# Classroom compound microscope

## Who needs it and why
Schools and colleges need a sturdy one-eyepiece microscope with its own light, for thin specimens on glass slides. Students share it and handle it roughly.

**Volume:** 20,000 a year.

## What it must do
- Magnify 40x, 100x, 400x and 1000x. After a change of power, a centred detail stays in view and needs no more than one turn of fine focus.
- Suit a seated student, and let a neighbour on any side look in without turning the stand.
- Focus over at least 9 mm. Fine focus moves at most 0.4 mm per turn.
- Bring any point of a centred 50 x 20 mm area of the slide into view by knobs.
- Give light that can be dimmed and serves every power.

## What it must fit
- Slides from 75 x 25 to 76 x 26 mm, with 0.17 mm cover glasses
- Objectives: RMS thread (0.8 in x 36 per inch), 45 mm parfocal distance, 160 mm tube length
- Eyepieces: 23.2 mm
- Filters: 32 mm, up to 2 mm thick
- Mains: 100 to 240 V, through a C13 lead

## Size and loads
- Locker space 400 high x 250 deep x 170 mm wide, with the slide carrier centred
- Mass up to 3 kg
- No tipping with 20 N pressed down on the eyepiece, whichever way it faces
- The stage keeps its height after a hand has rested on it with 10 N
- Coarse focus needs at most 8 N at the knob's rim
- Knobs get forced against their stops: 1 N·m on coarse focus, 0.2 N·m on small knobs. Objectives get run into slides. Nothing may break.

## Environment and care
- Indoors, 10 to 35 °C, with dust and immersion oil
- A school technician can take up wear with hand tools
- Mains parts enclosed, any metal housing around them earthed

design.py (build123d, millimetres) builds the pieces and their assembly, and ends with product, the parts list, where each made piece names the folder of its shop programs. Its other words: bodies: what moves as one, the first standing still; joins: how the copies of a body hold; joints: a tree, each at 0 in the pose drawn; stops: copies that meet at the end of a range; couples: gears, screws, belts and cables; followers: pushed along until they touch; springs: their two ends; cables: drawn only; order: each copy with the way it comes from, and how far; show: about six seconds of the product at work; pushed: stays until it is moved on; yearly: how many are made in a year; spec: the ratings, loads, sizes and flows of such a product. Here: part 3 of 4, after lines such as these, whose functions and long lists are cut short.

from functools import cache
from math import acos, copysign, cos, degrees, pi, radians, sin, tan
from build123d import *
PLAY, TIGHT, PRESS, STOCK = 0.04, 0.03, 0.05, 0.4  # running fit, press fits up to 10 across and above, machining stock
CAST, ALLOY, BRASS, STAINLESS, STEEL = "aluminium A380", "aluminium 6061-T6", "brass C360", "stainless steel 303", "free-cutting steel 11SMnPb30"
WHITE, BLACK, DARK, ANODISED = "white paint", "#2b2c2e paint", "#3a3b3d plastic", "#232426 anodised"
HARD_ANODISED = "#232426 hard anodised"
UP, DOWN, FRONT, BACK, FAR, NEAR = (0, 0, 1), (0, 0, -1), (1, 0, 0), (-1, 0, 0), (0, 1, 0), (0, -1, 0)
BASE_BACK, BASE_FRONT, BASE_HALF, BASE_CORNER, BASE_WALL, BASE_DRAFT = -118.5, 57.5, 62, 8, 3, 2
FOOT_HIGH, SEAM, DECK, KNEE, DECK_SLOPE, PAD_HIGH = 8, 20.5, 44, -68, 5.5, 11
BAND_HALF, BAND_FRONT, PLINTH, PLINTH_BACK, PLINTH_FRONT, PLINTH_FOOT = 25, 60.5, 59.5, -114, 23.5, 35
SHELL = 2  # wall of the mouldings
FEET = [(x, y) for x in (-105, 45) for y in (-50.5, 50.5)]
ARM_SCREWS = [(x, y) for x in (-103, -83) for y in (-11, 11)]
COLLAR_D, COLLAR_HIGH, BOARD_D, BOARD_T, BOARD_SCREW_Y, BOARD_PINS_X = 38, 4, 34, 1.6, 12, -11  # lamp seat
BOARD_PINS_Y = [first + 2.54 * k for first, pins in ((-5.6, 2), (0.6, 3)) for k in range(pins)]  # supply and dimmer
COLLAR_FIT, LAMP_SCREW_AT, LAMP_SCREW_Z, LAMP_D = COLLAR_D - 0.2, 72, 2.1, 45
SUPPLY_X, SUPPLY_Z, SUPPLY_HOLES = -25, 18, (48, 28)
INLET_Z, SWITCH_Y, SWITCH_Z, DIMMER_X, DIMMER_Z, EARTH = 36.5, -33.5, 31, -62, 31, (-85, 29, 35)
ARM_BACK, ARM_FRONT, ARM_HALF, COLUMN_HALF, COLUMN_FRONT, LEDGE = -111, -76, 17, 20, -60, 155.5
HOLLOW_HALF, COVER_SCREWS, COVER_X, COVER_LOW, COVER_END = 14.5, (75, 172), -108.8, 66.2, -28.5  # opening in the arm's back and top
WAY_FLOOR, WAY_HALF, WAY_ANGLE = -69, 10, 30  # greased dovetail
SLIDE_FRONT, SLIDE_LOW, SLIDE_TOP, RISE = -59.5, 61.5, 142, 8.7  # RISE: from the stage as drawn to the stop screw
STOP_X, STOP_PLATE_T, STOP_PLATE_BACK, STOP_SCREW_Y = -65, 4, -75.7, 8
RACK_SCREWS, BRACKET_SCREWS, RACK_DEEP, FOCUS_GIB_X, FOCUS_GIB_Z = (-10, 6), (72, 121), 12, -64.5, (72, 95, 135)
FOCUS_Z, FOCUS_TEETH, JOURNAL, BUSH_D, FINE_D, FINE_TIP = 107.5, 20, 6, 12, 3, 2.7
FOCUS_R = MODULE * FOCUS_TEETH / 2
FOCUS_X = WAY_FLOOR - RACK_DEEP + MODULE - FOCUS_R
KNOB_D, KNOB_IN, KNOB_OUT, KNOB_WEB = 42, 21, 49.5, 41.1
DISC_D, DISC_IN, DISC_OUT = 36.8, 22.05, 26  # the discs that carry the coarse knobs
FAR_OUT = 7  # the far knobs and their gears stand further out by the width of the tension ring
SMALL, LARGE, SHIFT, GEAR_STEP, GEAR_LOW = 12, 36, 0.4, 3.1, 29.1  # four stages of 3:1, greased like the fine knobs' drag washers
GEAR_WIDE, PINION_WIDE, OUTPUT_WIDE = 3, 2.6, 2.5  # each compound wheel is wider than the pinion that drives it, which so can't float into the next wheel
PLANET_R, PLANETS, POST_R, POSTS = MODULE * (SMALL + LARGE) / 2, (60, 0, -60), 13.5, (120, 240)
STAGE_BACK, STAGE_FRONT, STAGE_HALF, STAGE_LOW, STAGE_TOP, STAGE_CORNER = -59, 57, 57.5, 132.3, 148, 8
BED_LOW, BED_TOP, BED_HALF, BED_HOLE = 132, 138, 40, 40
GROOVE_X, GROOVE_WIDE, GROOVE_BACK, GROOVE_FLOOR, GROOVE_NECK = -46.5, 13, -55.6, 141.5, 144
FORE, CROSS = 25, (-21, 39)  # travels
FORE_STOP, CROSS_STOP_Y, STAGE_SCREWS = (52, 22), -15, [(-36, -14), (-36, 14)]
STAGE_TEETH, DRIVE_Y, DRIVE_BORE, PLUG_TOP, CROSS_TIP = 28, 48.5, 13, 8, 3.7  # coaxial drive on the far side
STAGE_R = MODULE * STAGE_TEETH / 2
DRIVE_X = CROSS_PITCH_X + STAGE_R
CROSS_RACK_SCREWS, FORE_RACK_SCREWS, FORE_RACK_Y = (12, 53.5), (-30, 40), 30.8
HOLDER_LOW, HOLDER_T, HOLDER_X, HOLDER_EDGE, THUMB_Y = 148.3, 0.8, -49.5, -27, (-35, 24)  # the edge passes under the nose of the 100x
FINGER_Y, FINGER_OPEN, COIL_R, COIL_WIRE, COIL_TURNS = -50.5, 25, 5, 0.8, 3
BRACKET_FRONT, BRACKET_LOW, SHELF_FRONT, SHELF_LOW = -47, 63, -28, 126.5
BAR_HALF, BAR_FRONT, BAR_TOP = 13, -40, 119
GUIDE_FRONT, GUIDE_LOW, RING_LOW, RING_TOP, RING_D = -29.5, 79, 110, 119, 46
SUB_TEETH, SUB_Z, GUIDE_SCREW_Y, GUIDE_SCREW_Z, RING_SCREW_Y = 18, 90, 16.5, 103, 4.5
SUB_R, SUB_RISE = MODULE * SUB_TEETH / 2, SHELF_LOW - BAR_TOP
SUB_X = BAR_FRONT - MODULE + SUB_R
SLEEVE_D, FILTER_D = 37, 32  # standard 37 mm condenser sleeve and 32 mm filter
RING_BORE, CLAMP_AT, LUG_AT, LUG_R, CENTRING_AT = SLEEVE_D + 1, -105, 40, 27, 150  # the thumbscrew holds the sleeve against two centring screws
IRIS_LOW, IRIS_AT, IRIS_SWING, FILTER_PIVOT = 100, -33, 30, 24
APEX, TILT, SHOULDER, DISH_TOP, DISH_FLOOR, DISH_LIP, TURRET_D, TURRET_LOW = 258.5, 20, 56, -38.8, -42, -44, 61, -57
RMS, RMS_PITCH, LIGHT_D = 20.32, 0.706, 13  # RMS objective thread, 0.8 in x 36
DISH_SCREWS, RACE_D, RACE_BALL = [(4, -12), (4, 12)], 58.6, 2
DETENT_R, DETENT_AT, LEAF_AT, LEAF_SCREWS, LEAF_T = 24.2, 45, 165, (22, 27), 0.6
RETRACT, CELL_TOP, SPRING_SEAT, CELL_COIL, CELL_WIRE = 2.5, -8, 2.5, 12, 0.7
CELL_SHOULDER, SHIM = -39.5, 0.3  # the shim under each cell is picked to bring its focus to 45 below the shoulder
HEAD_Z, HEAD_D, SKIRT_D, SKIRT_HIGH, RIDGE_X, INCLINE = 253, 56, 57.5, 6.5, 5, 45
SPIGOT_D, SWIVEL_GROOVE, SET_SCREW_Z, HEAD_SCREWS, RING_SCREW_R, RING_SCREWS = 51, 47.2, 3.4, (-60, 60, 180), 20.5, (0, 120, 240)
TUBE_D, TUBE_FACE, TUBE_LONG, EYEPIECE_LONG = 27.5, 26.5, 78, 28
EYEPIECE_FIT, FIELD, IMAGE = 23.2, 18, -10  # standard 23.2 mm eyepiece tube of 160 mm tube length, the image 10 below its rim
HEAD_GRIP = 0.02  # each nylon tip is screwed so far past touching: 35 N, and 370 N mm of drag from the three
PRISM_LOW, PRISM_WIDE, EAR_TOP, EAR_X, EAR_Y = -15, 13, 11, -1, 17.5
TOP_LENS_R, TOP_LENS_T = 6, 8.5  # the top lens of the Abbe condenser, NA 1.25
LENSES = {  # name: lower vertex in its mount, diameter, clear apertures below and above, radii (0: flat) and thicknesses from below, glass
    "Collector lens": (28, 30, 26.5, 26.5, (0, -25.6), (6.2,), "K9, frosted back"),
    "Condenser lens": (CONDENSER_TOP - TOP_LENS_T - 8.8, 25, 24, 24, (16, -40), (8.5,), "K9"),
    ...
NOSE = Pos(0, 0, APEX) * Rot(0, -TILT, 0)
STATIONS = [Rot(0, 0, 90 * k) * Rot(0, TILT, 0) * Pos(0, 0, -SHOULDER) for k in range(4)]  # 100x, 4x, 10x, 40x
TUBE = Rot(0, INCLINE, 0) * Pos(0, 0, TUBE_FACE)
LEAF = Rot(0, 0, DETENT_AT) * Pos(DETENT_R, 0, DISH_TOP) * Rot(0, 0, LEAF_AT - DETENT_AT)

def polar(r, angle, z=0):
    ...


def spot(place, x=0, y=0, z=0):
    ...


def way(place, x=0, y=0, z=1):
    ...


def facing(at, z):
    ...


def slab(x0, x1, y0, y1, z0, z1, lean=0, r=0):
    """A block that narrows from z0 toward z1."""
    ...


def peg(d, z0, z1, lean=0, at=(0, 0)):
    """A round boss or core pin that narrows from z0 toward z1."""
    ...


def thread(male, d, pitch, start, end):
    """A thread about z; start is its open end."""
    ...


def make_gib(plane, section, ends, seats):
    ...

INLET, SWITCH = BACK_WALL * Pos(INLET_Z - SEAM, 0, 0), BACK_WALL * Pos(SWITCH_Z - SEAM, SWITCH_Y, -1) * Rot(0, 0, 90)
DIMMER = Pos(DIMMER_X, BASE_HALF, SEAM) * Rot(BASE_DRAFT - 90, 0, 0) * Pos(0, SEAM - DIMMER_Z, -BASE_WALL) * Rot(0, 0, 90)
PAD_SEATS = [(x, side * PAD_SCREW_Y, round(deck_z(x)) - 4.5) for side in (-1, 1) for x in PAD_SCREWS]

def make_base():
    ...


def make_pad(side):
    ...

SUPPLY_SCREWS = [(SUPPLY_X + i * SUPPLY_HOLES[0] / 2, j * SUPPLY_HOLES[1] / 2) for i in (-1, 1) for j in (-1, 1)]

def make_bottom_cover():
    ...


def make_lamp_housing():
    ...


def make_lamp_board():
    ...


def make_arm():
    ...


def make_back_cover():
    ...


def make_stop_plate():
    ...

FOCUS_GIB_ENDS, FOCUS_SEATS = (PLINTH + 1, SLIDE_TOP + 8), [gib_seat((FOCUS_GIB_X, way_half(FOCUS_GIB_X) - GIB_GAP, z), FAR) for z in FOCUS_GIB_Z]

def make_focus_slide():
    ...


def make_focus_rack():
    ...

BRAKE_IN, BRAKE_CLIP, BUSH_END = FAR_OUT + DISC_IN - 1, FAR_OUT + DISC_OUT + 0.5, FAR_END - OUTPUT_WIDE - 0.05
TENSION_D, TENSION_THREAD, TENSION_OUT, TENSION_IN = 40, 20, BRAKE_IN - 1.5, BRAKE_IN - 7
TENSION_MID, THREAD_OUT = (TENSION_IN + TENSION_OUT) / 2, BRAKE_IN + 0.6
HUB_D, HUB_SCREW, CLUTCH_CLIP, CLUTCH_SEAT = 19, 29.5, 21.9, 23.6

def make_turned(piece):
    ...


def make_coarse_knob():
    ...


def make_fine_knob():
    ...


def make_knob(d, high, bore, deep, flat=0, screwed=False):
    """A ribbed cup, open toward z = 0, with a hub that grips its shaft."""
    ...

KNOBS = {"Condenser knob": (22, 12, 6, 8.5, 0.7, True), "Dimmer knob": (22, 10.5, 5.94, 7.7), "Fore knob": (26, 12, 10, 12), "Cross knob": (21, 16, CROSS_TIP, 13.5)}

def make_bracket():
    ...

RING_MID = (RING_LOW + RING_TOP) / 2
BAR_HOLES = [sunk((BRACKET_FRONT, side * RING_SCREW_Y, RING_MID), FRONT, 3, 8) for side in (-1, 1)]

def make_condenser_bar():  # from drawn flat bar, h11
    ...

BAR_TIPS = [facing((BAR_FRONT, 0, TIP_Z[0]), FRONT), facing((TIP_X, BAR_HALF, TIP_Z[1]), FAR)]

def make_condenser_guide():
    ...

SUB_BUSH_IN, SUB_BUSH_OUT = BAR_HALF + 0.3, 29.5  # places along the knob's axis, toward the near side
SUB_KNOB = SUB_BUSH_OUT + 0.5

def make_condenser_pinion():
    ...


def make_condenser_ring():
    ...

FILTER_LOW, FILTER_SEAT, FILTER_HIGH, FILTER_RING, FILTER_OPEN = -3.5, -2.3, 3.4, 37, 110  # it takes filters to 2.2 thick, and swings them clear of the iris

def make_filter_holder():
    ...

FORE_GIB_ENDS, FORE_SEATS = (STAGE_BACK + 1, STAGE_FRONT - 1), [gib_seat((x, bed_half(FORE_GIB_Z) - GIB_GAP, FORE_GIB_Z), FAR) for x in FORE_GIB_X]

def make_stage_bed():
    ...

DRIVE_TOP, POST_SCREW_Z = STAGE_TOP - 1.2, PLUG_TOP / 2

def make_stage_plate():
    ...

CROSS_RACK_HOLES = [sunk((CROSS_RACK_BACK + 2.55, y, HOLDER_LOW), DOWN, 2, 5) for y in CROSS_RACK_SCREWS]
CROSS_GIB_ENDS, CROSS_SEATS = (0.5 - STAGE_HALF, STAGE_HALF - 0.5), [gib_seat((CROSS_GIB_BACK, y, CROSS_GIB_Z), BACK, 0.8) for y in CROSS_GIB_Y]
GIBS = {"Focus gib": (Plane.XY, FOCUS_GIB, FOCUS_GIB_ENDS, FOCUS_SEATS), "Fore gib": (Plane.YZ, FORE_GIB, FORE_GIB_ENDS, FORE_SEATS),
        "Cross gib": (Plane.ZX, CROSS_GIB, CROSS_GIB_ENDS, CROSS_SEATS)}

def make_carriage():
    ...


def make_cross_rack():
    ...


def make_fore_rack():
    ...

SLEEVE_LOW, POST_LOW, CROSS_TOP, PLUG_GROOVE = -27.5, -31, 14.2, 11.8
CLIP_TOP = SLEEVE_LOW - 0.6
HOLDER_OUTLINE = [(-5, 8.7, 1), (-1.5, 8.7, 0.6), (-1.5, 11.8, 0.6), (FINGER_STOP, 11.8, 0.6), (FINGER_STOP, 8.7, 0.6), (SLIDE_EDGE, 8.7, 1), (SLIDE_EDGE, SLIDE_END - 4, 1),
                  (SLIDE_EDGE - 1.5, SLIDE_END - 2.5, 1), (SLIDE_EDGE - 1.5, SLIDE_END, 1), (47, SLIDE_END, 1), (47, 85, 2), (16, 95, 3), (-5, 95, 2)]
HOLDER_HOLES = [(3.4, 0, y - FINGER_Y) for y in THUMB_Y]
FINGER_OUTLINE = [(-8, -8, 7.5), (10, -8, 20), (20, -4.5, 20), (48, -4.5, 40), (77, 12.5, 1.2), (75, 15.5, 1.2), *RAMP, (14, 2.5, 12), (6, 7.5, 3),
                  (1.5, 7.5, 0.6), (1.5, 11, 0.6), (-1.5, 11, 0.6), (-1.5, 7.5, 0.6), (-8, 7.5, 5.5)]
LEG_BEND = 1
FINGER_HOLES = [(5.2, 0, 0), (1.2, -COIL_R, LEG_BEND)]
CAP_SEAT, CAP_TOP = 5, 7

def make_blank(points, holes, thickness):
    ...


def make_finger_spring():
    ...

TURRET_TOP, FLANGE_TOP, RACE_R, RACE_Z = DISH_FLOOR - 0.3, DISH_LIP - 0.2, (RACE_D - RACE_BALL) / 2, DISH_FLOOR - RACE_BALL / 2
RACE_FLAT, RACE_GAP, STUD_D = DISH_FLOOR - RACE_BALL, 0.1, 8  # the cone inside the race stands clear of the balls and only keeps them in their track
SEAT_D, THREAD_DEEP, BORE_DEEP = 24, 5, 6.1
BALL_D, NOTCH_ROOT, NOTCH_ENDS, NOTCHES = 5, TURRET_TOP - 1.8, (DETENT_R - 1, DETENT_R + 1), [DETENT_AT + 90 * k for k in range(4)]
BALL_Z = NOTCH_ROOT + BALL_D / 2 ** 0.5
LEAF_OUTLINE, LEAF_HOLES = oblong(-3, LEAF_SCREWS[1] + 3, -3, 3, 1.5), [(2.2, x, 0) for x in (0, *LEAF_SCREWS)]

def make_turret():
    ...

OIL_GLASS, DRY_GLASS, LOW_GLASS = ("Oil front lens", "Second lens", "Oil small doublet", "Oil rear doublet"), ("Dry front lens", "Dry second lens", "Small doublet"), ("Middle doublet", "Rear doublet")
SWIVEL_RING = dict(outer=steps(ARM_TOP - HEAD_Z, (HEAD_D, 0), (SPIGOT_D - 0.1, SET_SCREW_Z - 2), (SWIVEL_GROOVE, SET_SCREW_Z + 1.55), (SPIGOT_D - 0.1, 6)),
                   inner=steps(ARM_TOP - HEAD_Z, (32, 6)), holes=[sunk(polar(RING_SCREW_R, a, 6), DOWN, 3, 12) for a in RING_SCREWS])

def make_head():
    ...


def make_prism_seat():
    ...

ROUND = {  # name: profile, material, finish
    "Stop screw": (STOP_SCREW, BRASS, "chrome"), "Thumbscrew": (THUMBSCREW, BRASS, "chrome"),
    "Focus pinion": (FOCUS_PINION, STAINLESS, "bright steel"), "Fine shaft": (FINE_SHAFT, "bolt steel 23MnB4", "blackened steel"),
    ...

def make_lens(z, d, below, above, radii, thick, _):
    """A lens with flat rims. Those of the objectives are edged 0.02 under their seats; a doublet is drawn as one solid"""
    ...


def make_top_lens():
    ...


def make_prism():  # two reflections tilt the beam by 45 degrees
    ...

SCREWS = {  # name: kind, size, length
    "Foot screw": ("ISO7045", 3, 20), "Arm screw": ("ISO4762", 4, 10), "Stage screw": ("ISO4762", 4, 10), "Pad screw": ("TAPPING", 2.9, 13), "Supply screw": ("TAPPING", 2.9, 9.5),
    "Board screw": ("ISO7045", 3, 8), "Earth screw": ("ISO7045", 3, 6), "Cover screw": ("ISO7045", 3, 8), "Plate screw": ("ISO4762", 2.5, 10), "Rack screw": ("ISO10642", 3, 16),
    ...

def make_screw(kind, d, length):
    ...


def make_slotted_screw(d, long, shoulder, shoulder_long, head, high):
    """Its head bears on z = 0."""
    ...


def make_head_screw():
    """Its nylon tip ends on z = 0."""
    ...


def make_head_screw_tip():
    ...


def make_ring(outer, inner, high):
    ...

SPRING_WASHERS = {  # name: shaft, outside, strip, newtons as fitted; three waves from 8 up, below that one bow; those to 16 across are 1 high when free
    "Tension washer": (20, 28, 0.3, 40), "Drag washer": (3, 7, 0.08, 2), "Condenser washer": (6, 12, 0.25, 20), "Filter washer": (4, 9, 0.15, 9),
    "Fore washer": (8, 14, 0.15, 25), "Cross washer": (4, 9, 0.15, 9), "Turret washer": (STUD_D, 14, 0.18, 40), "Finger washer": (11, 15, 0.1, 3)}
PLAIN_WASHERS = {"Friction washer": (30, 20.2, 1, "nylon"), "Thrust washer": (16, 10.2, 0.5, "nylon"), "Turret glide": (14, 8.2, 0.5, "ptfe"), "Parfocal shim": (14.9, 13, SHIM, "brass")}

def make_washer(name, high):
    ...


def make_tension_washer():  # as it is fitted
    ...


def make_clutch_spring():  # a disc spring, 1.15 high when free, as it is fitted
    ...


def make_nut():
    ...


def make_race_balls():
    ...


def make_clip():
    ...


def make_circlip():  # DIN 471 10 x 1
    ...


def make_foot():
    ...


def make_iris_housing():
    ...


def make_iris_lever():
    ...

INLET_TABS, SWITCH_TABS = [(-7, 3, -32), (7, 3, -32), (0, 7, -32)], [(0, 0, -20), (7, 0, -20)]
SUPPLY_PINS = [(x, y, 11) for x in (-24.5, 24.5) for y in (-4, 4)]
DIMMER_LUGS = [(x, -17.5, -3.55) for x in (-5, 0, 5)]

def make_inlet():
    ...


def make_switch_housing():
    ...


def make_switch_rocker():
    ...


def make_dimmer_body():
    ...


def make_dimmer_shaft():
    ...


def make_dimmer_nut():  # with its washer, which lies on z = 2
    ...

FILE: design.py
def make_supply():
    with BuildPart() as supply:
        add(slab(-27.5, 27.5, -17.5, 17.5, 0, 1.6))
        with GridLocations(*SUPPLY_HOLES, 2, 2):
            Hole(1.6)
        add([slab(-2, 13, -8.5, 11, 1.6, 20), peg(9.4, 1.6, 19, 0, (-9, 7)), slab(-18.5, -11.5, -11, -3, 1.6, 14.5), *[peg(6, 1.6, 15, 0, (17, y)) for y in (-6, 6)]])
        add([slab(x - 3, x + 3, -6, 6, 1.6, 4.6) for x in (-24, 24)] + [slab(x - 0.55, x + 0.55, y - 0.55, y + 0.55, 4, z) for x, y, z in SUPPLY_PINS])
    return supply.part

def make_earth_tag():
    return make_blank([(-2.75, -2.75, 2.5), (2.75, -2.75, 1), (4.5, -1.5), (12, -1.5, 1), (12, 1.5, 1), (4.5, 1.5), (2.75, 2.75, 1), (-2.75, 2.75, 2.5)], [(3.2, 0, 0), (1.4, 10.3, 0)], 0.3)


FAR_KNOB, NEAR_KNOB = [Pos(FOCUS_X, 0, FOCUS_Z) * Rot(turn, 0, 0) for turn in (-90, 90)]
GEARBOX = FAR_KNOB * Pos(0, 0, FAR_OUT)

PLANET = [GEARBOX * Pos(polar(PLANET_R, a, GEAR_LOW + k * GEAR_STEP)) for k, a in enumerate(PLANETS)]
SUB = Pos(SUB_X, 0, SUB_Z) * Rot(90, 0, 0)
DRIVE, PIVOT, IRIS = Pos(DRIVE_X, DRIVE_Y, STAGE_LOW), Pos(HOLDER_X, FINGER_Y, HOLDER_LOW), Pos(0, 0, IRIS_LOW)
HEAD, BOARD, SUPPLY = Pos(0, 0, HEAD_Z), Pos(0, 0, PLINTH + COLLAR_HIGH), Pos(SUPPLY_X, 0, SUPPLY_Z)
HEAD_TIPS = [HEAD * facing(polar(SWIVEL_GROOVE / 2 - HEAD_GRIP, a, SET_SCREW_Z), polar(1, a)) for a in HEAD_SCREWS]
EYE = HEAD * TUBE * Pos(0, 0, TUBE_LONG)
OIL, SCAN, LOW, DRY = OBJECTIVES = [NOSE * station for station in STATIONS]
TAG, FLIP, HALF_TOOTH = Pos(EARTH) * Rot(180, 0, 0), Rot(180, 0, 0), Rot(0, 0, 180 / LARGE)

if __name__ == "__main__":
    made = {name: make_turned(piece) for name, (piece, _, _) in ROUND.items()}
    made |= {name: make_knob(*sizes) for name, sizes in KNOBS.items()}
    made |= {name: make_lens(*sizes) for name, sizes in LENSES.items()}
    made |= {name: make_gib(*sizes) for name, sizes in GIBS.items()}
    made |= {name: make_ring(*sizes) for name, (*sizes, _) in PLAIN_WASHERS.items()}
    made |= {name: make_screw(*sizes) for name, sizes in SCREWS.items()}
    coarse_knob, fine_knob, foot, pin = make_coarse_knob(), make_fine_knob(), make_foot(), peg(2, 0, 20)
    fine_washer, cell_spring = make_washer("Drag washer", 0.5), make_ring(CELL_COIL, CELL_COIL - 2 * CELL_WIRE, SPRING_SEAT - CELL_TOP)
    head_screw, head_screw_tip, circlip = make_head_screw(), make_head_screw_tip(), make_circlip()
    assembly = Compound(children=[
        Pos() * make_base(),  # Base-1
        Pos() * make_pad(-1),  # Near pad-1
        Pos() * make_pad(1),  # Far pad-1
        *[facing(seat, DOWN) * made["Pad screw"] for seat in PAD_SEATS],  # Pad screw
        Pos() * make_bottom_cover(),  # Bottom cover-1
        *[Pos(x, y, FOOT_HIGH) * foot for x, y in FEET],  # Foot
        *[facing((x, y, FOOT_HIGH - 2.2), DOWN) * made["Foot screw"] for x, y in FEET],  # Foot screw
        SUPPLY * make_supply(),  # Power supply-1
        *[Pos(x, y, SUPPLY_Z + 1.6) * made["Supply screw"] for x, y in SUPPLY_SCREWS],  # Supply screw
        INLET * make_inlet(),  # Mains inlet-1
        SWITCH * make_switch_housing(),  # Switch housing-1
        SWITCH * Pos(0, 0, 1) * Rot(0, -10, 0) * make_switch_rocker(),  # Switch rocker-1
        DIMMER * make_dimmer_body(),  # Dimmer body-1
        DIMMER * make_dimmer_shaft(),  # Dimmer shaft-1
        DIMMER * Pos(0, 0, BASE_WALL - 2) * make_dimmer_nut(),  # Dimmer nut-1
        DIMMER * Pos(0, 0, 7.3) * made["Dimmer knob"],  # Dimmer knob-1
        TAG * make_earth_tag(),  # Earth tag-1
        TAG * Pos(0, 0, 0.3) * make_ring(6.2, 3.1, 0.8),  # Earth washer-1
        TAG * Pos(0, 0, 1.1) * made["Earth screw"],  # Earth screw-1
        BOARD * make_lamp_board(),  # Lamp board-1
        *[BOARD * Pos(0, side * BOARD_SCREW_Y, BOARD_T) * made["Board screw"] for side in (-1, 1)],  # Board screw
        Pos(0, 0, PLINTH) * make_lamp_housing(),  # Lamp housing-1
        facing(polar(LAMP_D / 2, LAMP_SCREW_AT, PLINTH + LAMP_SCREW_Z), polar(1, LAMP_SCREW_AT)) * made["Lamp screw"],  # Lamp screw-1
        Pos(0, 0, PLINTH) * made["Collector lens"],  # Collector lens-1
        Pos() * make_arm(),  # Arm-1
        *[facing((x, y, PLINTH - BASE_WALL), DOWN) * made["Arm screw"] for x, y in ARM_SCREWS],  # Arm screw
        Pos() * make_back_cover(),  # Back cover-1
        *[facing((COVER_X - SHELL, 0, z), BACK) * made["Cover screw"] for z in COVER_SCREWS],  # Cover screw
        Pos(0, 0, LEDGE - STOP_PLATE_T) * make_stop_plate(),  # Stop plate-1
        *[facing((ARM_FRONT - 3.5, side * STOP_SCREW_Y, LEDGE - STOP_PLATE_T / 2), BACK) * made["Plate screw"] for side in (-1, 1)],  # Plate screw
        Pos(STOP_X, 0, SLIDE_TOP + RISE) * made["Stop screw"],  # Stop screw-1
        Pos(STOP_X, 0, LEDGE) * make_nut(),  # Lock nut-1
        Pos() * make_focus_slide(),  # Focus slide-1
        Pos() * make_focus_rack(),  # Focus rack-1
        *[facing((SLIDE_FRONT, 0, FOCUS_Z + z), FRONT) * made["Rack screw"] for z in RACK_SCREWS],  # Rack screw
        Pos() * made["Focus gib"],  # Focus gib-1
        *[seat * Pos(0, 0, 8) * made["Gib screw"] for seat in FOCUS_SEATS + FORE_SEATS],  # Gib screw
        NEAR_KNOB * made["Plain bush"],  # Plain bush-1
        FAR_KNOB * made["Friction bush"],  # Friction bush-1
        FAR_KNOB * made["Focus pinion"],  # Focus pinion-1
        FAR_KNOB * made["Friction ring"],  # Friction ring-1
        FAR_KNOB * facing((-TENSION_THREAD / 2 - 10, 0, TENSION_MID), BACK) * make_screw("ISO4026", 3, 10),  # Tension screw-1
        FAR_KNOB * Pos(0, 0, TENSION_OUT) * make_tension_washer(),  # Tension washer-1
        FAR_KNOB * Pos(0, 0, BRAKE_IN) * made["Friction washer"],  # Friction washer-1
        GEARBOX * made["Gear disc"],  # Gear disc-1
        *[GEARBOX * Pos(polar(PLANET_R, a, DISC_IN + 0.5)) * pin for a in PLANETS],  # Gear pin
        GEARBOX * Pos(0, 0, DISC_OUT) * made["Thrust washer"],  # Thrust washer-1
        *[side * Pos(0, 0, z) * circlip for side, z in ((FAR_KNOB, BRAKE_CLIP), (NEAR_KNOB, CLUTCH_CLIP))],  # Circlip
        GEARBOX * Pos(0, 0, GEAR_LOW) * HALF_TOOTH * made["Output wheel"],  # Output wheel-1
        *[place * made["Gear pinion"] for place in PLANET],  # Gear pinion
        *[place * Pos(0, 0, PINION_WIDE) * HALF_TOOTH * made["Gear wheel"] for place in PLANET],  # Gear wheel
        FAR_KNOB * made["Fine shaft"],  # Fine shaft-1
        NEAR_KNOB * made["Knob hub"],  # Knob hub-1
        NEAR_KNOB * facing(((JOURNAL - PLAY) / 2 + 6, 0, HUB_SCREW), FRONT) * made["Hub screw"],  # Hub screw-1
        NEAR_KNOB * made["Clutch disc"],  # Clutch disc-1
        NEAR_KNOB * Pos(0, 0, CLUTCH_CLIP + 1) * make_clutch_spring(),  # Clutch spring-1
        *[side * coarse_knob for side in (GEARBOX, NEAR_KNOB)],  # Coarse knob
        *[side * Pos(polar(POST_R, a, KNOB_WEB + SHELL)) * made["Knob screw"] for side in (GEARBOX, NEAR_KNOB) for a in POSTS],  # Knob screw
        *[side * Pos(0, 0, KNOB_WEB + SHELL) * fine_washer for side in (GEARBOX, NEAR_KNOB)],  # Drag washer
        *[side * fine_knob for side in (GEARBOX, NEAR_KNOB)],  # Fine knob
        Pos() * make_bracket(),  # Bracket-1
        *[facing((BRACKET_FRONT, 0, z), FRONT) * made["Bracket screw"] for z in BRACKET_SCREWS],  # Bracket screw
        Pos() * make_condenser_bar(),  # Condenser bar-1
        Pos() * make_condenser_ring(),  # Condenser ring-1
        *[facing(h["at"], BACK) * made["Ring screw"] for h in BAR_HOLES],  # Ring screw
        Pos() * make_condenser_guide(),  # Condenser guide-1
        *[facing((GUIDE_FRONT, side * GUIDE_SCREW_Y, GUIDE_SCREW_Z), FRONT) * made["Guide screw"] for side in (-1, 1)],  # Guide screw
        SUB * make_condenser_pinion(),  # Condenser pinion-1
        SUB * made["Condenser bush"],  # Condenser bush-1
        SUB * Pos(0, 0, SUB_BUSH_OUT) * make_washer("Condenser washer", 0.5),  # Condenser washer-1
        SUB * Pos(0, 0, SUB_KNOB) * made["Condenser knob"],  # Condenser knob-1
        SUB * Pos(0, 0, SUB_KNOB + 10.8) * Rot(0, 0, 100) * make_slotted_screw(3, 6, 0, 0, 8, 1.8),  # Condenser knob screw-1
        Pos(0, 0, RING_LOW) * made["Condenser cell"],  # Condenser cell-1
        Pos(0, 0, RING_LOW) * made["Condenser lens"],  # Condenser lens-1
        Pos(0, 0, RING_LOW) * make_top_lens(),  # Condenser top lens-1
        *[facing(polar((SLEEVE_D - PLAY) / 2 + 8, a, RING_MID), polar(1, a)) * made["Centring screw"] for a in (LUG_AT, CENTRING_AT)],  # Centring screw
        IRIS * make_iris_housing(),  # Iris housing-1
        IRIS * make_iris_lever(),  # Iris lever-1
        IRIS * make_filter_holder(),  # Filter holder-1
        IRIS * Pos(0, 0, FILTER_SEAT) * peg(FILTER_D, 0, 1),  # Filter-1
        IRIS * Pos(0, FILTER_PIVOT, FILTER_LOW - 0.5) * make_washer("Filter washer", 0.5),  # Filter washer-1
        IRIS * Pos(0, FILTER_PIVOT, FILTER_LOW - 0.5) * FLIP * make_slotted_screw(3, 4.5, 4, 4, 7, 1.8),  # Filter screw-1
        Pos() * make_stage_bed(),  # Stage bed-1
        *[facing((x, y, SHELF_LOW), DOWN) * made["Stage screw"] for x, y in STAGE_SCREWS],  # Stage screw
        Pos() * make_fore_rack(),  # Fore rack-1
        *[facing((x, FORE_RACK_Y, BED_LOW - 3), DOWN) * made["Fore rack screw"] for x in FORE_RACK_SCREWS],  # Fore rack screw
        facing((*FORE_STOP, BED_LOW - 1), DOWN) * made["Fore stop"],  # Fore stop-1
        Pos() * make_stage_plate(),  # Stage plate-1
        DRIVE * made["Drive post"],  # Drive post-1
        DRIVE * facing((0, PLUG_GROOVE / 2 + 5, POST_SCREW_Z), FAR) * made["Post screw"],  # Post screw-1
        Pos() * made["Fore gib"],  # Fore gib-1
        Pos() * made["Cross gib"],  # Cross gib-1
        *[seat * Pos(0, 0, 4) * made["Cross gib screw"] for seat in CROSS_SEATS],  # Cross gib screw
        DRIVE * made["Fore pinion"],  # Fore pinion-1
        DRIVE * Pos(0, 0, SLEEVE_LOW + 12) * FLIP * made["Fore knob"],  # Fore knob-1
        DRIVE * Pos(0, 0, CLIP_TOP) * make_washer("Fore washer", SLEEVE_LOW - CLIP_TOP),  # Fore washer-1
        DRIVE * Pos(0, 0, CLIP_TOP - 0.7) * make_clip(),  # Fore clip-1
        DRIVE * made["Cross pinion"],  # Cross pinion-1
        DRIVE * made["Cross shaft"],  # Cross shaft-1
        DRIVE * Pos(0, 0, POST_LOW - 0.5) * make_washer("Cross washer", 0.5),  # Cross washer-1
        DRIVE * Pos(0, 0, POST_LOW - 0.5) * FLIP * made["Cross knob"],  # Cross knob-1
        Pos() * make_carriage(),  # Carriage-1
        Pos() * make_cross_rack(),  # Cross rack-1
        *[Pos(h["at"]) * made["Cross rack screw"] for h in CROSS_RACK_HOLES],  # Cross rack screw
        Pos(GROOVE_X, CROSS_STOP_Y, HOLDER_LOW - 0.7) * made["Cross stop"],  # Cross stop-1
        PIVOT * make_blank(HOLDER_OUTLINE, HOLDER_HOLES, HOLDER_T),  # Slide holder-1
        *[Pos(HOLDER_X, y, HOLDER_LOW + HOLDER_T) * made["Thumbscrew"] for y in THUMB_Y],  # Thumbscrew
        facing(polar((SLEEVE_D - PLAY) / 2 + 6, CLAMP_AT, RING_MID), polar(1, CLAMP_AT)) * made["Thumbscrew"],  # Thumbscrew-3
        PIVOT * make_blank(FINGER_OUTLINE, FINGER_HOLES, HOLDER_T),  # Finger-1
        PIVOT * make_ring(5, 3.2, CAP_SEAT),  # Finger sleeve-1

        PIVOT * make_finger_spring(),  # Finger spring-1
        PIVOT * Pos(0, 0, HOLDER_T) * make_washer("Finger washer", 0.6),  # Finger washer-1
        PIVOT * made["Finger cap"],  # Finger cap-1
        PIVOT * Pos(0, 0, CAP_TOP) * made["Cap screw"],  # Cap screw-1
        NOSE * made["Nosepiece dish"],  # Nosepiece dish-1
        *[NOSE * Pos(x, y, DISH_FLOOR) * FLIP * made["Dish screw"] for x, y in DISH_SCREWS],  # Dish screw

        NOSE * LEAF * make_blank(LEAF_OUTLINE, LEAF_HOLES, LEAF_T),  # Detent leaf-1
        *[NOSE * LEAF * Pos(x, 0, LEAF_T) * made["Leaf screw"] for x in LEAF_SCREWS],  # Leaf screw
        NOSE * Pos(polar(DETENT_R, DETENT_AT, BALL_Z)) * Sphere(BALL_D / 2),  # Detent ball-1
        NOSE * Pos(0, 0, RACE_Z) * make_race_balls(),  # Race balls-1
        NOSE * make_turret(),  # Turret-1
        NOSE * Pos(0, 0, TURRET_LOW - 0.5) * made["Turret glide"],  # Turret glide-1
        NOSE * Pos(0, 0, TURRET_LOW - 1) * make_washer("Turret washer", 0.5),  # Turret washer-1
        NOSE * Pos(0, 0, TURRET_LOW - 1) * FLIP * make_slotted_screw(6, 9, STUD_D, 16, 13, 3.1),  # Turret stud-1
        *[place * made["Objective mount"] for place in OBJECTIVES],  # Objective mount
        SCAN * made["Short barrel"],  # Short barrel-1
        SCAN * made["Scanning doublet"],  # Scanning doublet-1
        LOW * made["Middle barrel"],  # Middle barrel-1
        LOW * made["Middle doublet"],  # Middle doublet-1
        LOW * made["Rear doublet"],  # Rear doublet-1
        *[place * made["Long barrel"] for place in (OIL, DRY)],  # Long barrel
        *[place * Pos(0, 0, CELL_SHOULDER - SHIM) * made["Parfocal shim"] for place in (OIL, DRY)],  # Parfocal shim
        *[place * Pos(0, 0, CELL_TOP) * cell_spring for place in (OIL, DRY)],  # Cell spring
        DRY * made["Dry cell"],  # Dry cell-1
        DRY * made["Dry front lens"],  # Dry front lens-1
        DRY * made["Dry second lens"],  # Dry second lens-1
        DRY * made["Small doublet"],  # Small doublet-1
        OIL * made["Oil cell"],  # Oil cell-1
        OIL * made["Oil front lens"],  # Oil front lens-1
        OIL * made["Second lens"],  # Second lens-1
        OIL * made["Oil small doublet"],  # Oil small doublet-1
        OIL * made["Oil rear doublet"],  # Oil rear doublet-1
        HEAD * made["Swivel ring"],  # Swivel ring-1
        *[HEAD * Pos(h["at"]) * made["Swivel screw"] for h in SWIVEL_RING["holes"]],  # Swivel screw
        HEAD * make_head(),  # Head-1
        *[place * head_screw for place in HEAD_TIPS + BAR_TIPS],  # Head screw
        *[place * head_screw_tip for place in HEAD_TIPS + BAR_TIPS],  # Head screw tip
        HEAD * make_prism_seat(),  # Prism seat-1
        HEAD * make_prism(),  # Prism-1
        *[HEAD * Pos(EAR_X, side * EAR_Y, EAR_TOP - 2) * FLIP * made["Seat screw"] for side in (-1, 1)],  # Seat screw
        HEAD * TUBE * made["Eyetube"],  # Eyetube-1
        EYE * facing((0, (EYEPIECE_FIT - PLAY) / 2 + 2, -13), FAR) * made["Eyepiece screw"],  # Eyepiece screw-1
        EYE * made["Eyepiece barrel"],  # Eyepiece barrel-1
        EYE * made["Eye lens"],  # Eye lens-1
        EYE * made["Eyepiece spacer"],  # Eyepiece spacer-1
        EYE * made["Field lens"],  # Field lens-1
        EYE * made["Field stop"],  # Field stop-1
    ])


def copies(*names):
    """copies("Pin", 3, "Post") is Pin-1 to Pin-3 and Post-1; a name that has its number stays."""
    result = []
    for name, count in zip(names, [*names[1:], None]):
        if isinstance(name, str):
            result += [name] if name[-1].isdigit() else [f"{name}-{k + 1}" for k in range(count if isinstance(count, int) else 1)]
    return result


def own(name, material, finish, **more):
    return {name: {"folder": name.lower().replace(" ", "_"), "material": material, "finish": finish, **more}}


def bought(name, sold_as, material, finish, **more):
    return {name: {"bought": sold_as, "material": material, "finish": finish, **more}}


def put(names, start=None, travel=30, **more):
    names = copies(*names) if isinstance(names, tuple) else [names if names[0] == "@" else copies(names)[0]]
    return {"put": names, **({"from": start, "travel": travel} if start else {}), **more}


def group(name, steps, start, travel):
    return [{"group": name, "steps": steps}, put("@" + name, start, travel)]


def hinge(name, on, place, axis=None, **more):
    return {"name": name, "type": "hinge", "on": on, "moves": name, "at": spot(place), "axis": axis or way(place), **more}


def slide(name, on, place, axis, low, high, **more):
    return {"name": name, "type": "slide", "on": on, "moves": name, "at": spot(place), "axis": axis, "range": [low, high], **more}


def pair(follows, drive, ratio, *between):
    return {"follows": follows, "drive": drive, "ratio": ratio, "between": copies(*between)}


def stop(joint, at, *between):
    return {"joint": joint, "at": at, "between": copies(*between)}


def wire(colour, *points):
    return {"d": 1.4, "finish": f"{colour} plastic", "through": [["frame", *p] for p in points]}


def objective(name, station, mount, barrel_copy, inside):
    steps = [put(barrel_copy), *inside, put(f"Objective mount-{mount}", way(station), 20)]
    return [{"group": name, "steps": steps}, put("@" + name, path=[way(station, z=-6), way(station, -28, 0, 0)])]


def sprung_cell(k, station, name, lenses):
    cell = [put(name), *[put(lens, way(station, z=-1 if lens == "Oil front lens" else 1), 40) for lens in lenses]]
    return [put(f"Parfocal shim-{k}", way(station), 40), *group(f"cell {k}", cell, way(station), 40), put(f"Cell spring-{k}", way(station), 15)]


def gib_screws(name, first, start):
    return put(tuple(f"{name}-{first + k}" for k in range(3)), start, 25)


IRIS_UNIT = "condenser iris diaphragm 2 to 25 mm, 10 leaves, M33 x 0.75 mount, with a lug, M3 pivot hole and stop pin for a filter holder"
pieces = {}
for entry in [
    own("Base", CAST, WHITE), own("Arm", CAST, WHITE), own("Head", CAST, WHITE), own("Prism seat", CAST, BLACK), own("Bracket", CAST, BLACK),
    own("Stage bed", CAST, BLACK), own("Stage plate", CAST, "#3a3b3d paint"), own("Condenser ring", CAST, BLACK),
    own("Near pad", "ABS", DARK), own("Far pad", "ABS", DARK), own("Bottom cover", "ABS V0", DARK), own("Back cover", "ABS", "white plastic"),
    *[own(name, "ABS", "black plastic") for name in ("Lamp housing", "Coarse knob", "Fine knob", *KNOBS)], own("Filter holder", "PA6-GF30", "black plastic"),
    own("Focus slide", ALLOY, HARD_ANODISED), own("Carriage", ALLOY, HARD_ANODISED), *[own(name, BRASS, "blackened brass") for name in GIBS],
    own("Condenser bar", ALLOY, ANODISED), own("Condenser guide", ALLOY, ANODISED),
    own("Focus rack", BRASS, "brass"), own("Fore rack", STEEL, "blackened steel"), own("Cross rack", BRASS, "nickel"),
    own("Stop plate", "steel DC01", WHITE), own("Slide holder", "brass C260", "chrome"), own("Finger", "brass C260", "chrome"),
    own("Detent leaf", "stainless spring steel 301", "bright steel", flexible=True), own("Finger spring", "spring steel", "bright steel", flexible=True),
    own("Cell spring", "stainless steel 304", "bright steel"), own("Lamp board", "FR4", "white"),
    own("Turret", BRASS, "chrome", threads=[{"male": False, "d": RMS, "pitch": RMS_PITCH, "from": spot(s), "to": spot(s, z=THREAD_DEEP)} for s in STATIONS]),
    own("Condenser pinion", STAINLESS, "bright steel"),
    *[own(name, material, finish, threads=piece.get("threads", [])) for name, (piece, material, finish) in ROUND.items()],
    *[bought(name, f"{'cemented doublet ' * (len(thick) > 1)}lens to order, {d} mm, radii {radii}, {' + '.join(map(str, thick))} thick, {glass}", "glass", "clear")
      for name, (_, d, _, _, radii, thick, glass) in LENSES.items()],
    bought("Condenser top lens", f"lens to order, ball of radius {TOP_LENS_R} ground to {TOP_LENS_T} thick, K9", "glass", "clear"),
    *[bought(name, f"{material} washer {inner} x {outer} x {high}", material, "brass" if material == "brass" else "white plastic") for name, (outer, inner, high, material) in PLAIN_WASHERS.items()],
    bought("Race balls", "ring of 86 loose steel balls, 2 mm, grade 25", "bearing steel", "bright steel", grams=2.8),
    bought("Circlip", "shaft circlip DIN 471 10 x 1, groove 9.6 x 1.1", "spring steel", "blackened spring steel", grams=0.43),
    bought("Clutch spring", "disc spring DIN 2093 C, 20 x 10.2 x 0.5, 254 N", "spring steel", "blackened spring steel", flexible=True, grams=0.9),
    bought("Tension screw", "set screw with brass tip M3 x 10", "steel, 45H", "black steel", grams=0.4, threads=[thread(True, 3, 0.5, 0, -9)]),
    *[{name: {"bought": f"{kind} {'' if kind == 'TAPPING' else 'M'}{d}x{length}"}} for name, (kind, d, length) in SCREWS.items()],
    *[{name: {"bought": size}} for name, size in {"Lock nut": "ISO4032 M4", "Gear pin": "ISO2338 2x20", "Fore clip": "DIN6799 6", "Detent ball": f"BALL {BALL_D}"}.items()],
    *[bought(name, f"{'wave' if shaft >= 8 else 'curved'} spring washer {shaft} x {outer} x {strip}, for {shaft} mm shaft, {force} N", "spring steel", "bright steel", flexible=True,
             grams=round((outer ** 2 - shaft ** 2) * strip / 160, 2)) for name, (shaft, outer, strip, force) in SPRING_WASHERS.items()],
    bought("Prism", "half-penta prism 45 deg, 12 mm aperture, mirrored back", "glass", "clear"), bought("Filter", "daylight blue glass filter 32 x 1", "glass", "clear"),
    bought("Foot", "rubber foot 15 x 8, screw hole M3, 5 kg", "rubber", "black rubber"), bought("Finger sleeve", f"spacer sleeve 5 x 3.2 x {CAP_SEAT}", "brass", "nickel"),
    bought("Condenser knob screw", "slotted pan head screw DIN 921 M3 x 6", "steel", "chrome", threads=[thread(True, 3, 0.5, 0, -6)]),
    bought("Filter screw", "slotted shoulder screw DIN 923 M3, shoulder 4 x 4", "steel", "nickel", threads=[thread(True, 3, 0.5, -4, -8.5)]),
    bought("Turret stud", "slotted shoulder screw DIN 923 M6, shoulder 8 x 16", "steel", "nickel", threads=[thread(True, 6, 1, -16, -25)]),
    *[bought(name, "set screw with nylon tip M3 x 5, socket 1.5", material, finish, grams=grams, threads=threads) for name, material, finish, grams, threads in (
        ("Head screw", "steel, 45H", "black steel", 0.15, [thread(True, 3, 0.5, 0.75, 5)]), ("Head screw tip", "pa66", "white nylon", 0.003, []))],
    bought("Iris housing", IRIS_UNIT, "aluminium", ANODISED, grams=18,
           threads=[thread(True, 33, 0.75, 8.5, 5), {"male": False, "d": 3, "pitch": 0.5, "from": [0, FILTER_PIVOT, 0], "to": [0, FILTER_PIVOT, 5]}]),
    bought("Iris lever", IRIS_UNIT, "steel", "blackened steel", grams=3),
    bought("Mains inlet", "IEC appliance inlet C14, 10 A, with fuse, snap-in, 3 mm panel", "pa6", "black plastic", grams=17),  # its 5 x 20 fuse, T1A, is not drawn
    *[bought(name, "snap-in mains rocker switch for a 19.2 x 13 cut-out, 250 V 6 A", "pa66", "black plastic", grams=grams) for name, grams in (("Switch housing", 2.8), ("Switch rocker", 0.9))],
    *[bought(name, "rotary potentiometer 16 mm, 1k linear, splined shaft 15, M7", "zinc steel", "zinc steel", grams=grams, threads=threads) for name, grams, threads in (
        ("Dimmer body", 6.5, [thread(True, 7, 0.75, 1, 7)]), ("Dimmer shaft", 1.6, []), ("Dimmer nut", 0.8, [thread(False, 7, 0.75, 2, 4.5)]))],
    bought("Power supply", "open frame power supply 230 V to 5 V, 1 A, 5 W", "circuit board", "green circuit board", grams=28),  # takes 100 to 240 V
    bought("Earth washer", "spring lock washer M3, DIN 127 B, 3.1 x 6.2 x 0.8", "spring steel", "zinc steel", grams=0.1),
    bought("Earth tag", "solder tag M3, straight", "brass, tinned", "tinned", grams=0.1)]:
    pieces |= entry
pieces["Cap screw"]["finish"] = "chrome"
pieces["Head"]["threads"] = [{"male": False, "d": 22, "pitch": 0.75, "from": spot(TUBE), "to": spot(TUBE, z=-5)}]
pieces["Condenser guide"]["threads"] = [{"male": False, "d": 10, "pitch": 0.75, "from": [SUB_X, -COLUMN_HALF, SUB_Z], "to": [SUB_X, -BAR_HALF, SUB_Z]}]

DROP, STAGE_RATIO = PLINTH - SLIDE_LOW, -SMALL / LARGE
LIFT, SUB_FEED, STAGE_FEED = radians(FOCUS_R), radians(SUB_R), radians(STAGE_R)  # mm a degree
OUTWARD, INWARD = way(DIMMER), way(DIMMER, z=-1)
BOARD_PINS = [(spot(BOARD, BOARD_PINS_X, y), UP) for y in BOARD_PINS_Y]

product = {
    "name": "Monocular student microscope",
    "yearly": 20000,
    "pieces": pieces,
    "bodies": {
        "frame": copies("Base", "Arm"),
        "coarse": copies("Gear disc", "Gear pin", 3, "Coarse knob-1", "Knob screw", 2),
        "fine": copies("Fine shaft", "Fine knob", 2, "Drag washer", 2),
        **{f"gear {k}": copies(f"Gear pinion-{k}", f"Gear wheel-{k}") for k in (1, 2, 3)},
        "pinion": copies("Focus pinion", "Output wheel", "Knob hub", "Hub screw", "Clutch spring", "Circlip-2"),
        "clutch": copies("Clutch disc", "Coarse knob-2", "Knob screw-3", "Knob screw-4"),
        "lift": copies("Focus slide", "Focus rack", "Rack screw", 2, "Bracket", "Bracket screw", 2, "Condenser guide", "Guide screw", 2, "Head screw-4", "Head screw-5", "Head screw tip-4", "Head screw tip-5", "Condenser bush",
                       "Stage bed", "Stage screw", 2, "Fore rack", "Fore rack screw", 2, "Fore stop"),
        "condenser knob": copies("Condenser pinion", "Condenser washer", "Condenser knob", "Condenser knob screw"),
        "condenser": copies("Condenser bar", "Condenser ring", "Ring screw", 2, "Condenser cell", "Condenser lens", "Condenser top lens", "Centring screw", 2, "Thumbscrew-3",
                            "Iris housing", "Filter screw", "Filter washer"),
        "iris": copies("Iris lever"), "filter": copies("Filter holder", "Filter"),
        "fore": copies("Stage plate", "Fore gib", "Gib screw-4", "Gib screw-5", "Gib screw-6", "Cross gib", "Cross gib screw", 3, "Drive post", "Post screw", "Fore washer", "Fore clip"),
        "fore knob": copies("Fore pinion", "Fore knob"), "cross knob": copies("Cross pinion", "Cross shaft", "Cross washer", "Cross knob"),
        "cross": copies("Carriage", "Cross rack", "Cross rack screw", 2, "Cross stop", "Slide holder", "Thumbscrew", 2, "Finger sleeve", "Finger spring", "Finger washer", "Finger cap", "Cap screw"),
        "finger": copies("Finger"), "detent": copies("Detent ball"),
        "turret": copies("Turret", "Objective mount", 4, "Short barrel", "Scanning doublet", "Middle barrel", *LOW_GLASS, "Long barrel", 2, "Parfocal shim", 2, "Cell spring", 2),
        "oil cell": copies("Oil cell", *OIL_GLASS),
        "dry cell": copies("Dry cell", *DRY_GLASS),
        "head": copies("Head", "Head screw", 3, "Head screw tip", 3, "Prism seat", "Prism", "Seat screw", 2, "Eyetube", "Eyepiece screw", "Eyepiece barrel", "Eye lens", "Eyepiece spacer", "Field lens", "Field stop"),
        "switch": copies("Switch rocker"), "dimmer": copies("Dimmer shaft", "Dimmer knob")},
    "joins": [
        *[[*copies(a, b), "press"] for a, b in [
            ("Plain bush", "Arm"), ("Friction bush", "Arm"), ("Output wheel", "Focus pinion"), ("Fine knob-1", "Fine shaft"), ("Fine knob-2", "Fine shaft"),
            *[(f"Gear pin-{k}", "Gear disc") for k in (1, 2, 3)], *[(f"Gear wheel-{k}", f"Gear pinion-{k}") for k in (1, 2, 3)],
            ("Fore knob", "Fore pinion"), ("Cross pinion", "Cross shaft"), ("Cross knob", "Cross shaft"), ("Dimmer knob", "Dimmer shaft")]],
        *[[*copies(a, b), "glue"] for a, b in [
            ("Collector lens", "Lamp housing"), ("Condenser lens", "Condenser cell"), ("Condenser top lens", "Condenser cell"), ("Prism", "Prism seat"),
            ("Scanning doublet", "Short barrel"), ("Rear doublet", "Middle barrel"), ("Middle doublet", "Middle barrel"),
            *[(lens, "Oil cell") for lens in OIL_GLASS], *[(lens, "Dry cell") for lens in DRY_GLASS]]],
        *[[*copies(a, b), "glue"] for a, b in [  # medium thread locker, which a key or spanner undoes
            *[(screw, "Head") for screw in copies("Head screw", 3)], ("Eyetube", "Head"), ("Hub screw", "Knob hub"),
            ("Fore stop", "Stage bed"), ("Cross stop", "Carriage"), ("Turret stud", "Nosepiece dish"), ("Condenser bush", "Condenser guide"), ("Head screw-4", "Condenser guide"), ("Head screw-5", "Condenser guide"),
            *[(screw, "Arm") for screw in copies("Gib screw", 3)], *[(screw, "Stage plate") for screw in copies("Gib screw-4", "Gib screw-5", "Gib screw-6", "Cross gib screw", 3)]]],
        ["Field stop-1", "Eyepiece barrel-1", "glue"],  # high-strength thread locker, which no hand undoes
        ["Filter-1", "Filter holder-1", "rests"],
        ["Mains inlet-1", "Base-1", "snap"], ["Switch housing-1", "Base-1", "snap"], ["Fore clip-1", "Drive post-1", "snap"],
        ["Circlip-1", "Friction bush-1", "snap"], ["Circlip-2", "Knob hub-1", "snap"], ["Detent ball-1", "Detent leaf-1", "weld"]],

    "joints": [
        hinge("coarse", "frame", GEARBOX, NEAR, range=[DROP / LIFT, RISE / LIFT], holds_by=copies("Friction washer", "Gear disc")),
        hinge("fine", "coarse", FAR_KNOB, NEAR, holds_by=copies("Drag washer-1", "Coarse knob-1")),  # no range: at the lift's stops the gear disc slips
        *[hinge(f"gear {k + 1}", "coarse", place, NEAR) for k, place in enumerate(PLANET)],
        hinge("pinion", "coarse", FAR_KNOB, NEAR),  # it runs in the arm's bushes, and the gears carry it round with the gear disc
        hinge("clutch", "pinion", NEAR_KNOB, holds_by=copies("Clutch spring", "Clutch disc")),
        slide("lift", "frame", Pos(WAY_FLOOR, 0, FOCUS_Z), UP, DROP, RISE),
        hinge("condenser knob", "lift", SUB, FAR, range=[0, SUB_RISE / SUB_FEED], holds_by=copies("Condenser washer", "Condenser bush")),
        slide("condenser", "lift", Pos(BAR_FRONT, 0, SUB_Z), UP, 0, SUB_RISE),
        hinge("iris", "condenser", IRIS, range=[-IRIS_SWING, IRIS_SWING], holds_by=copies("Iris lever", "Iris housing")),
        hinge("filter", "condenser", IRIS * Pos(0, FILTER_PIVOT, -1.5), range=[0, FILTER_OPEN], holds_by=copies("Filter washer", "Filter holder")),
        slide("fore", "lift", Pos(0, 0, BED_TOP), FRONT, 0, FORE),
        hinge("fore knob", "fore", DRIVE, DOWN, range=[0, FORE / STAGE_FEED], holds_by=copies("Fore washer", "Fore pinion")),
        hinge("cross knob", "fore", DRIVE, DOWN, range=[CROSS[0] / STAGE_FEED, CROSS[1] / STAGE_FEED], holds_by=copies("Cross washer", "Drive post")),
        slide("cross", "fore", Pos(GROOVE_X, 0, GROOVE_NECK), FAR, *CROSS),
        hinge("finger", "cross", PIVOT, DOWN, range=[0, FINGER_OPEN]),
        hinge("turret", "frame", NOSE * Pos(0, 0, DISH_FLOOR), holds_by=copies("Detent ball", "Turret")),
        hinge("detent", "frame", NOSE * LEAF * Pos(LEAF_SCREWS[0] - 2, 0, 0), way(NOSE * LEAF, 0, 1, 0), range=[0, 2.5], flexes="Detent leaf-1"),
        *[slide(name, "turret", place, way(place), 0, RETRACT) for name, place in (("oil cell", OIL), ("dry cell", DRY))],
        hinge("head", "frame", HEAD, holds_by=copies("Head screw tip", "Swivel ring")),  # all three tips drag in the groove
        hinge("switch", "frame", SWITCH * Pos(0, 0, 1), way(SWITCH, 0, 1, 0), range=[0, 20]),
        hinge("dimmer", "frame", DIMMER, INWARD, range=[0, 300])],
    "stops": [
        *[stop(joint, at / per, "Focus slide", end) for joint, per in (("lift", 1), ("coarse", LIFT)) for at, end in ((DROP, "Base"), (RISE, "Stop screw"))],
        stop("condenser", 0, "Condenser ring", "Condenser guide"), stop("condenser", SUB_RISE, "Condenser bar", "Bracket"),
        *[stop("fore", at, "Stage plate", "Fore stop") for at in (0, FORE)], *[stop("cross", at, "Cross stop", "Stage plate") for at in CROSS],
        *[stop("finger", at, "Finger", "Slide holder") for at in (0, FINGER_OPEN)], *[stop("filter", at, "Filter holder", "Iris housing") for at in (0, FILTER_OPEN)],
        stop("oil cell", 0, "Oil cell", "Parfocal shim-1"), stop("oil cell", RETRACT, "Oil cell", "Objective mount-1"),
        stop("dry cell", 0, "Dry cell", "Parfocal shim-2"), stop("dry cell", RETRACT, "Dry cell", "Objective mount-4")],
    "couples": [
        pair("gear 3", "fine", STAGE_RATIO, "Gear wheel-3", "Fine shaft"), pair("gear 2", "gear 3", STAGE_RATIO, "Gear wheel-2", "Gear pinion-3"),
        pair("gear 1", "gear 2", STAGE_RATIO, "Gear wheel-1", "Gear pinion-2"), pair("pinion", "gear 1", STAGE_RATIO, "Output wheel", "Gear pinion-1"),
        pair("condenser", "condenser knob", SUB_FEED, "Condenser bar", "Condenser pinion"),
        pair("fore", "fore knob", STAGE_FEED, "Fore rack", "Fore pinion"), pair("cross", "cross knob", STAGE_FEED, "Cross rack", "Cross pinion")],
    "followers": [
        {"joint": "lift", "between": copies("Focus rack", "Focus pinion"), "pushed": True},  # rack and pinion, where coarse and fine turns add up
        {"joint": "detent", "between": copies("Detent ball", "Turret"), "toward": -1}],
    "springs": [
        {"copy": "Finger spring-1", "from": ["cross", spot(PIVOT, -COIL_R, -LEG_BEND, CAP_TOP - 0.6)], "to": ["finger", spot(PIVOT, -COIL_R, LEG_BEND, 0.2)]},
        *[{"copy": f"Cell spring-{k}", "from": [body, spot(place, z=CELL_TOP)], "to": ["turret", spot(place, z=SPRING_SEAT)]} for k, body, place in ((1, "oil cell", OIL), (2, "dry cell", DRY))]],
    "cables": [  # insulated receptacles on the mains tabs and solder on the pins are left out
        wire("brown", (spot(INLET, *INLET_TABS[0]), FRONT), ((-78, -16, 28), NEAR), (spot(SWITCH, *SWITCH_TABS[0]), BACK)),
        wire("brown", (spot(SWITCH, *SWITCH_TABS[1]), FRONT), ((-66, -28, 33), FRONT), (spot(SUPPLY, *SUPPLY_PINS[0]), DOWN)),
        wire("blue", (spot(INLET, *INLET_TABS[1]), FRONT), (spot(SUPPLY, *SUPPLY_PINS[1]), DOWN)),
        wire("green", (spot(INLET, *INLET_TABS[2]), FRONT), ((-74, 18, 30), FAR), (spot(TAG, 10.3), UP)),
        *[wire(colour, (spot(SUPPLY, *pin), UP), pad) for colour, pin, pad in zip(("red", "black"), SUPPLY_PINS[2:], BOARD_PINS)],
        *[wire("yellow", (spot(DIMMER, *lug), FRONT), ((-26, 26, 31 + 2 * k), NEAR), ((-20, 8 + 2 * k, 44 + 2 * k), UP), pad) for k, (lug, pad) in enumerate(zip(DIMMER_LUGS, BOARD_PINS[2:]))]],
    "order": [
        put("Base"), put(("Near pad", "Far pad"), UP), put(("Pad screw", 4), DOWN), put("Lamp board", UP), put(("Board screw", 2), UP),
        *group("lamp", [put("Lamp housing"), put("Collector lens", DOWN, 40)], UP, 15), put("Lamp screw", polar(1, LAMP_SCREW_AT), 10),
        *group("stand", [
            put("Arm"), *group("slide", [put("Focus slide"), put("Focus rack", BACK), put(("Rack screw", 2), FRONT)], DOWN, 90), put("Focus gib", DOWN, 95), gib_screws("Gib screw", 1, FAR),
            put("Plain bush", NEAR), put("Focus pinion", FAR, 60), put("Friction bush", FAR),
            put("Friction ring", FAR), put("Tension screw", BACK, 12), put("Tension washer", FAR), put("Friction washer", FAR),
            *group("disc", [put("Gear disc"), put(("Gear pin", 3), FAR)], FAR, 20), put("Thrust washer", FAR), put("Circlip-1", FAR), put("Output wheel", FAR),
            *[step for k in (1, 2, 3) for step in group(f"gear {k}", [put(f"Gear pinion-{k}"), put(f"Gear wheel-{k}", FAR)], FAR, 20)],
            *group("clutch", [put("Knob hub"), put("Clutch disc", FAR, 10), put("Clutch spring", FAR, 10), put("Circlip-2", FAR, 10)], NEAR, 20), put("Hub screw", FRONT, 8),
            put("Fine shaft", FAR, 125),
            put("Coarse knob-1", FAR, 40), put(("Knob screw", 2), FAR), put("Drag washer-1", FAR), put("Fine knob-1", FAR),
            put("Coarse knob-2", NEAR, 40), put(("Knob screw-3", "Knob screw-4"), NEAR), put("Drag washer-2", NEAR), put("Fine knob-2", NEAR),
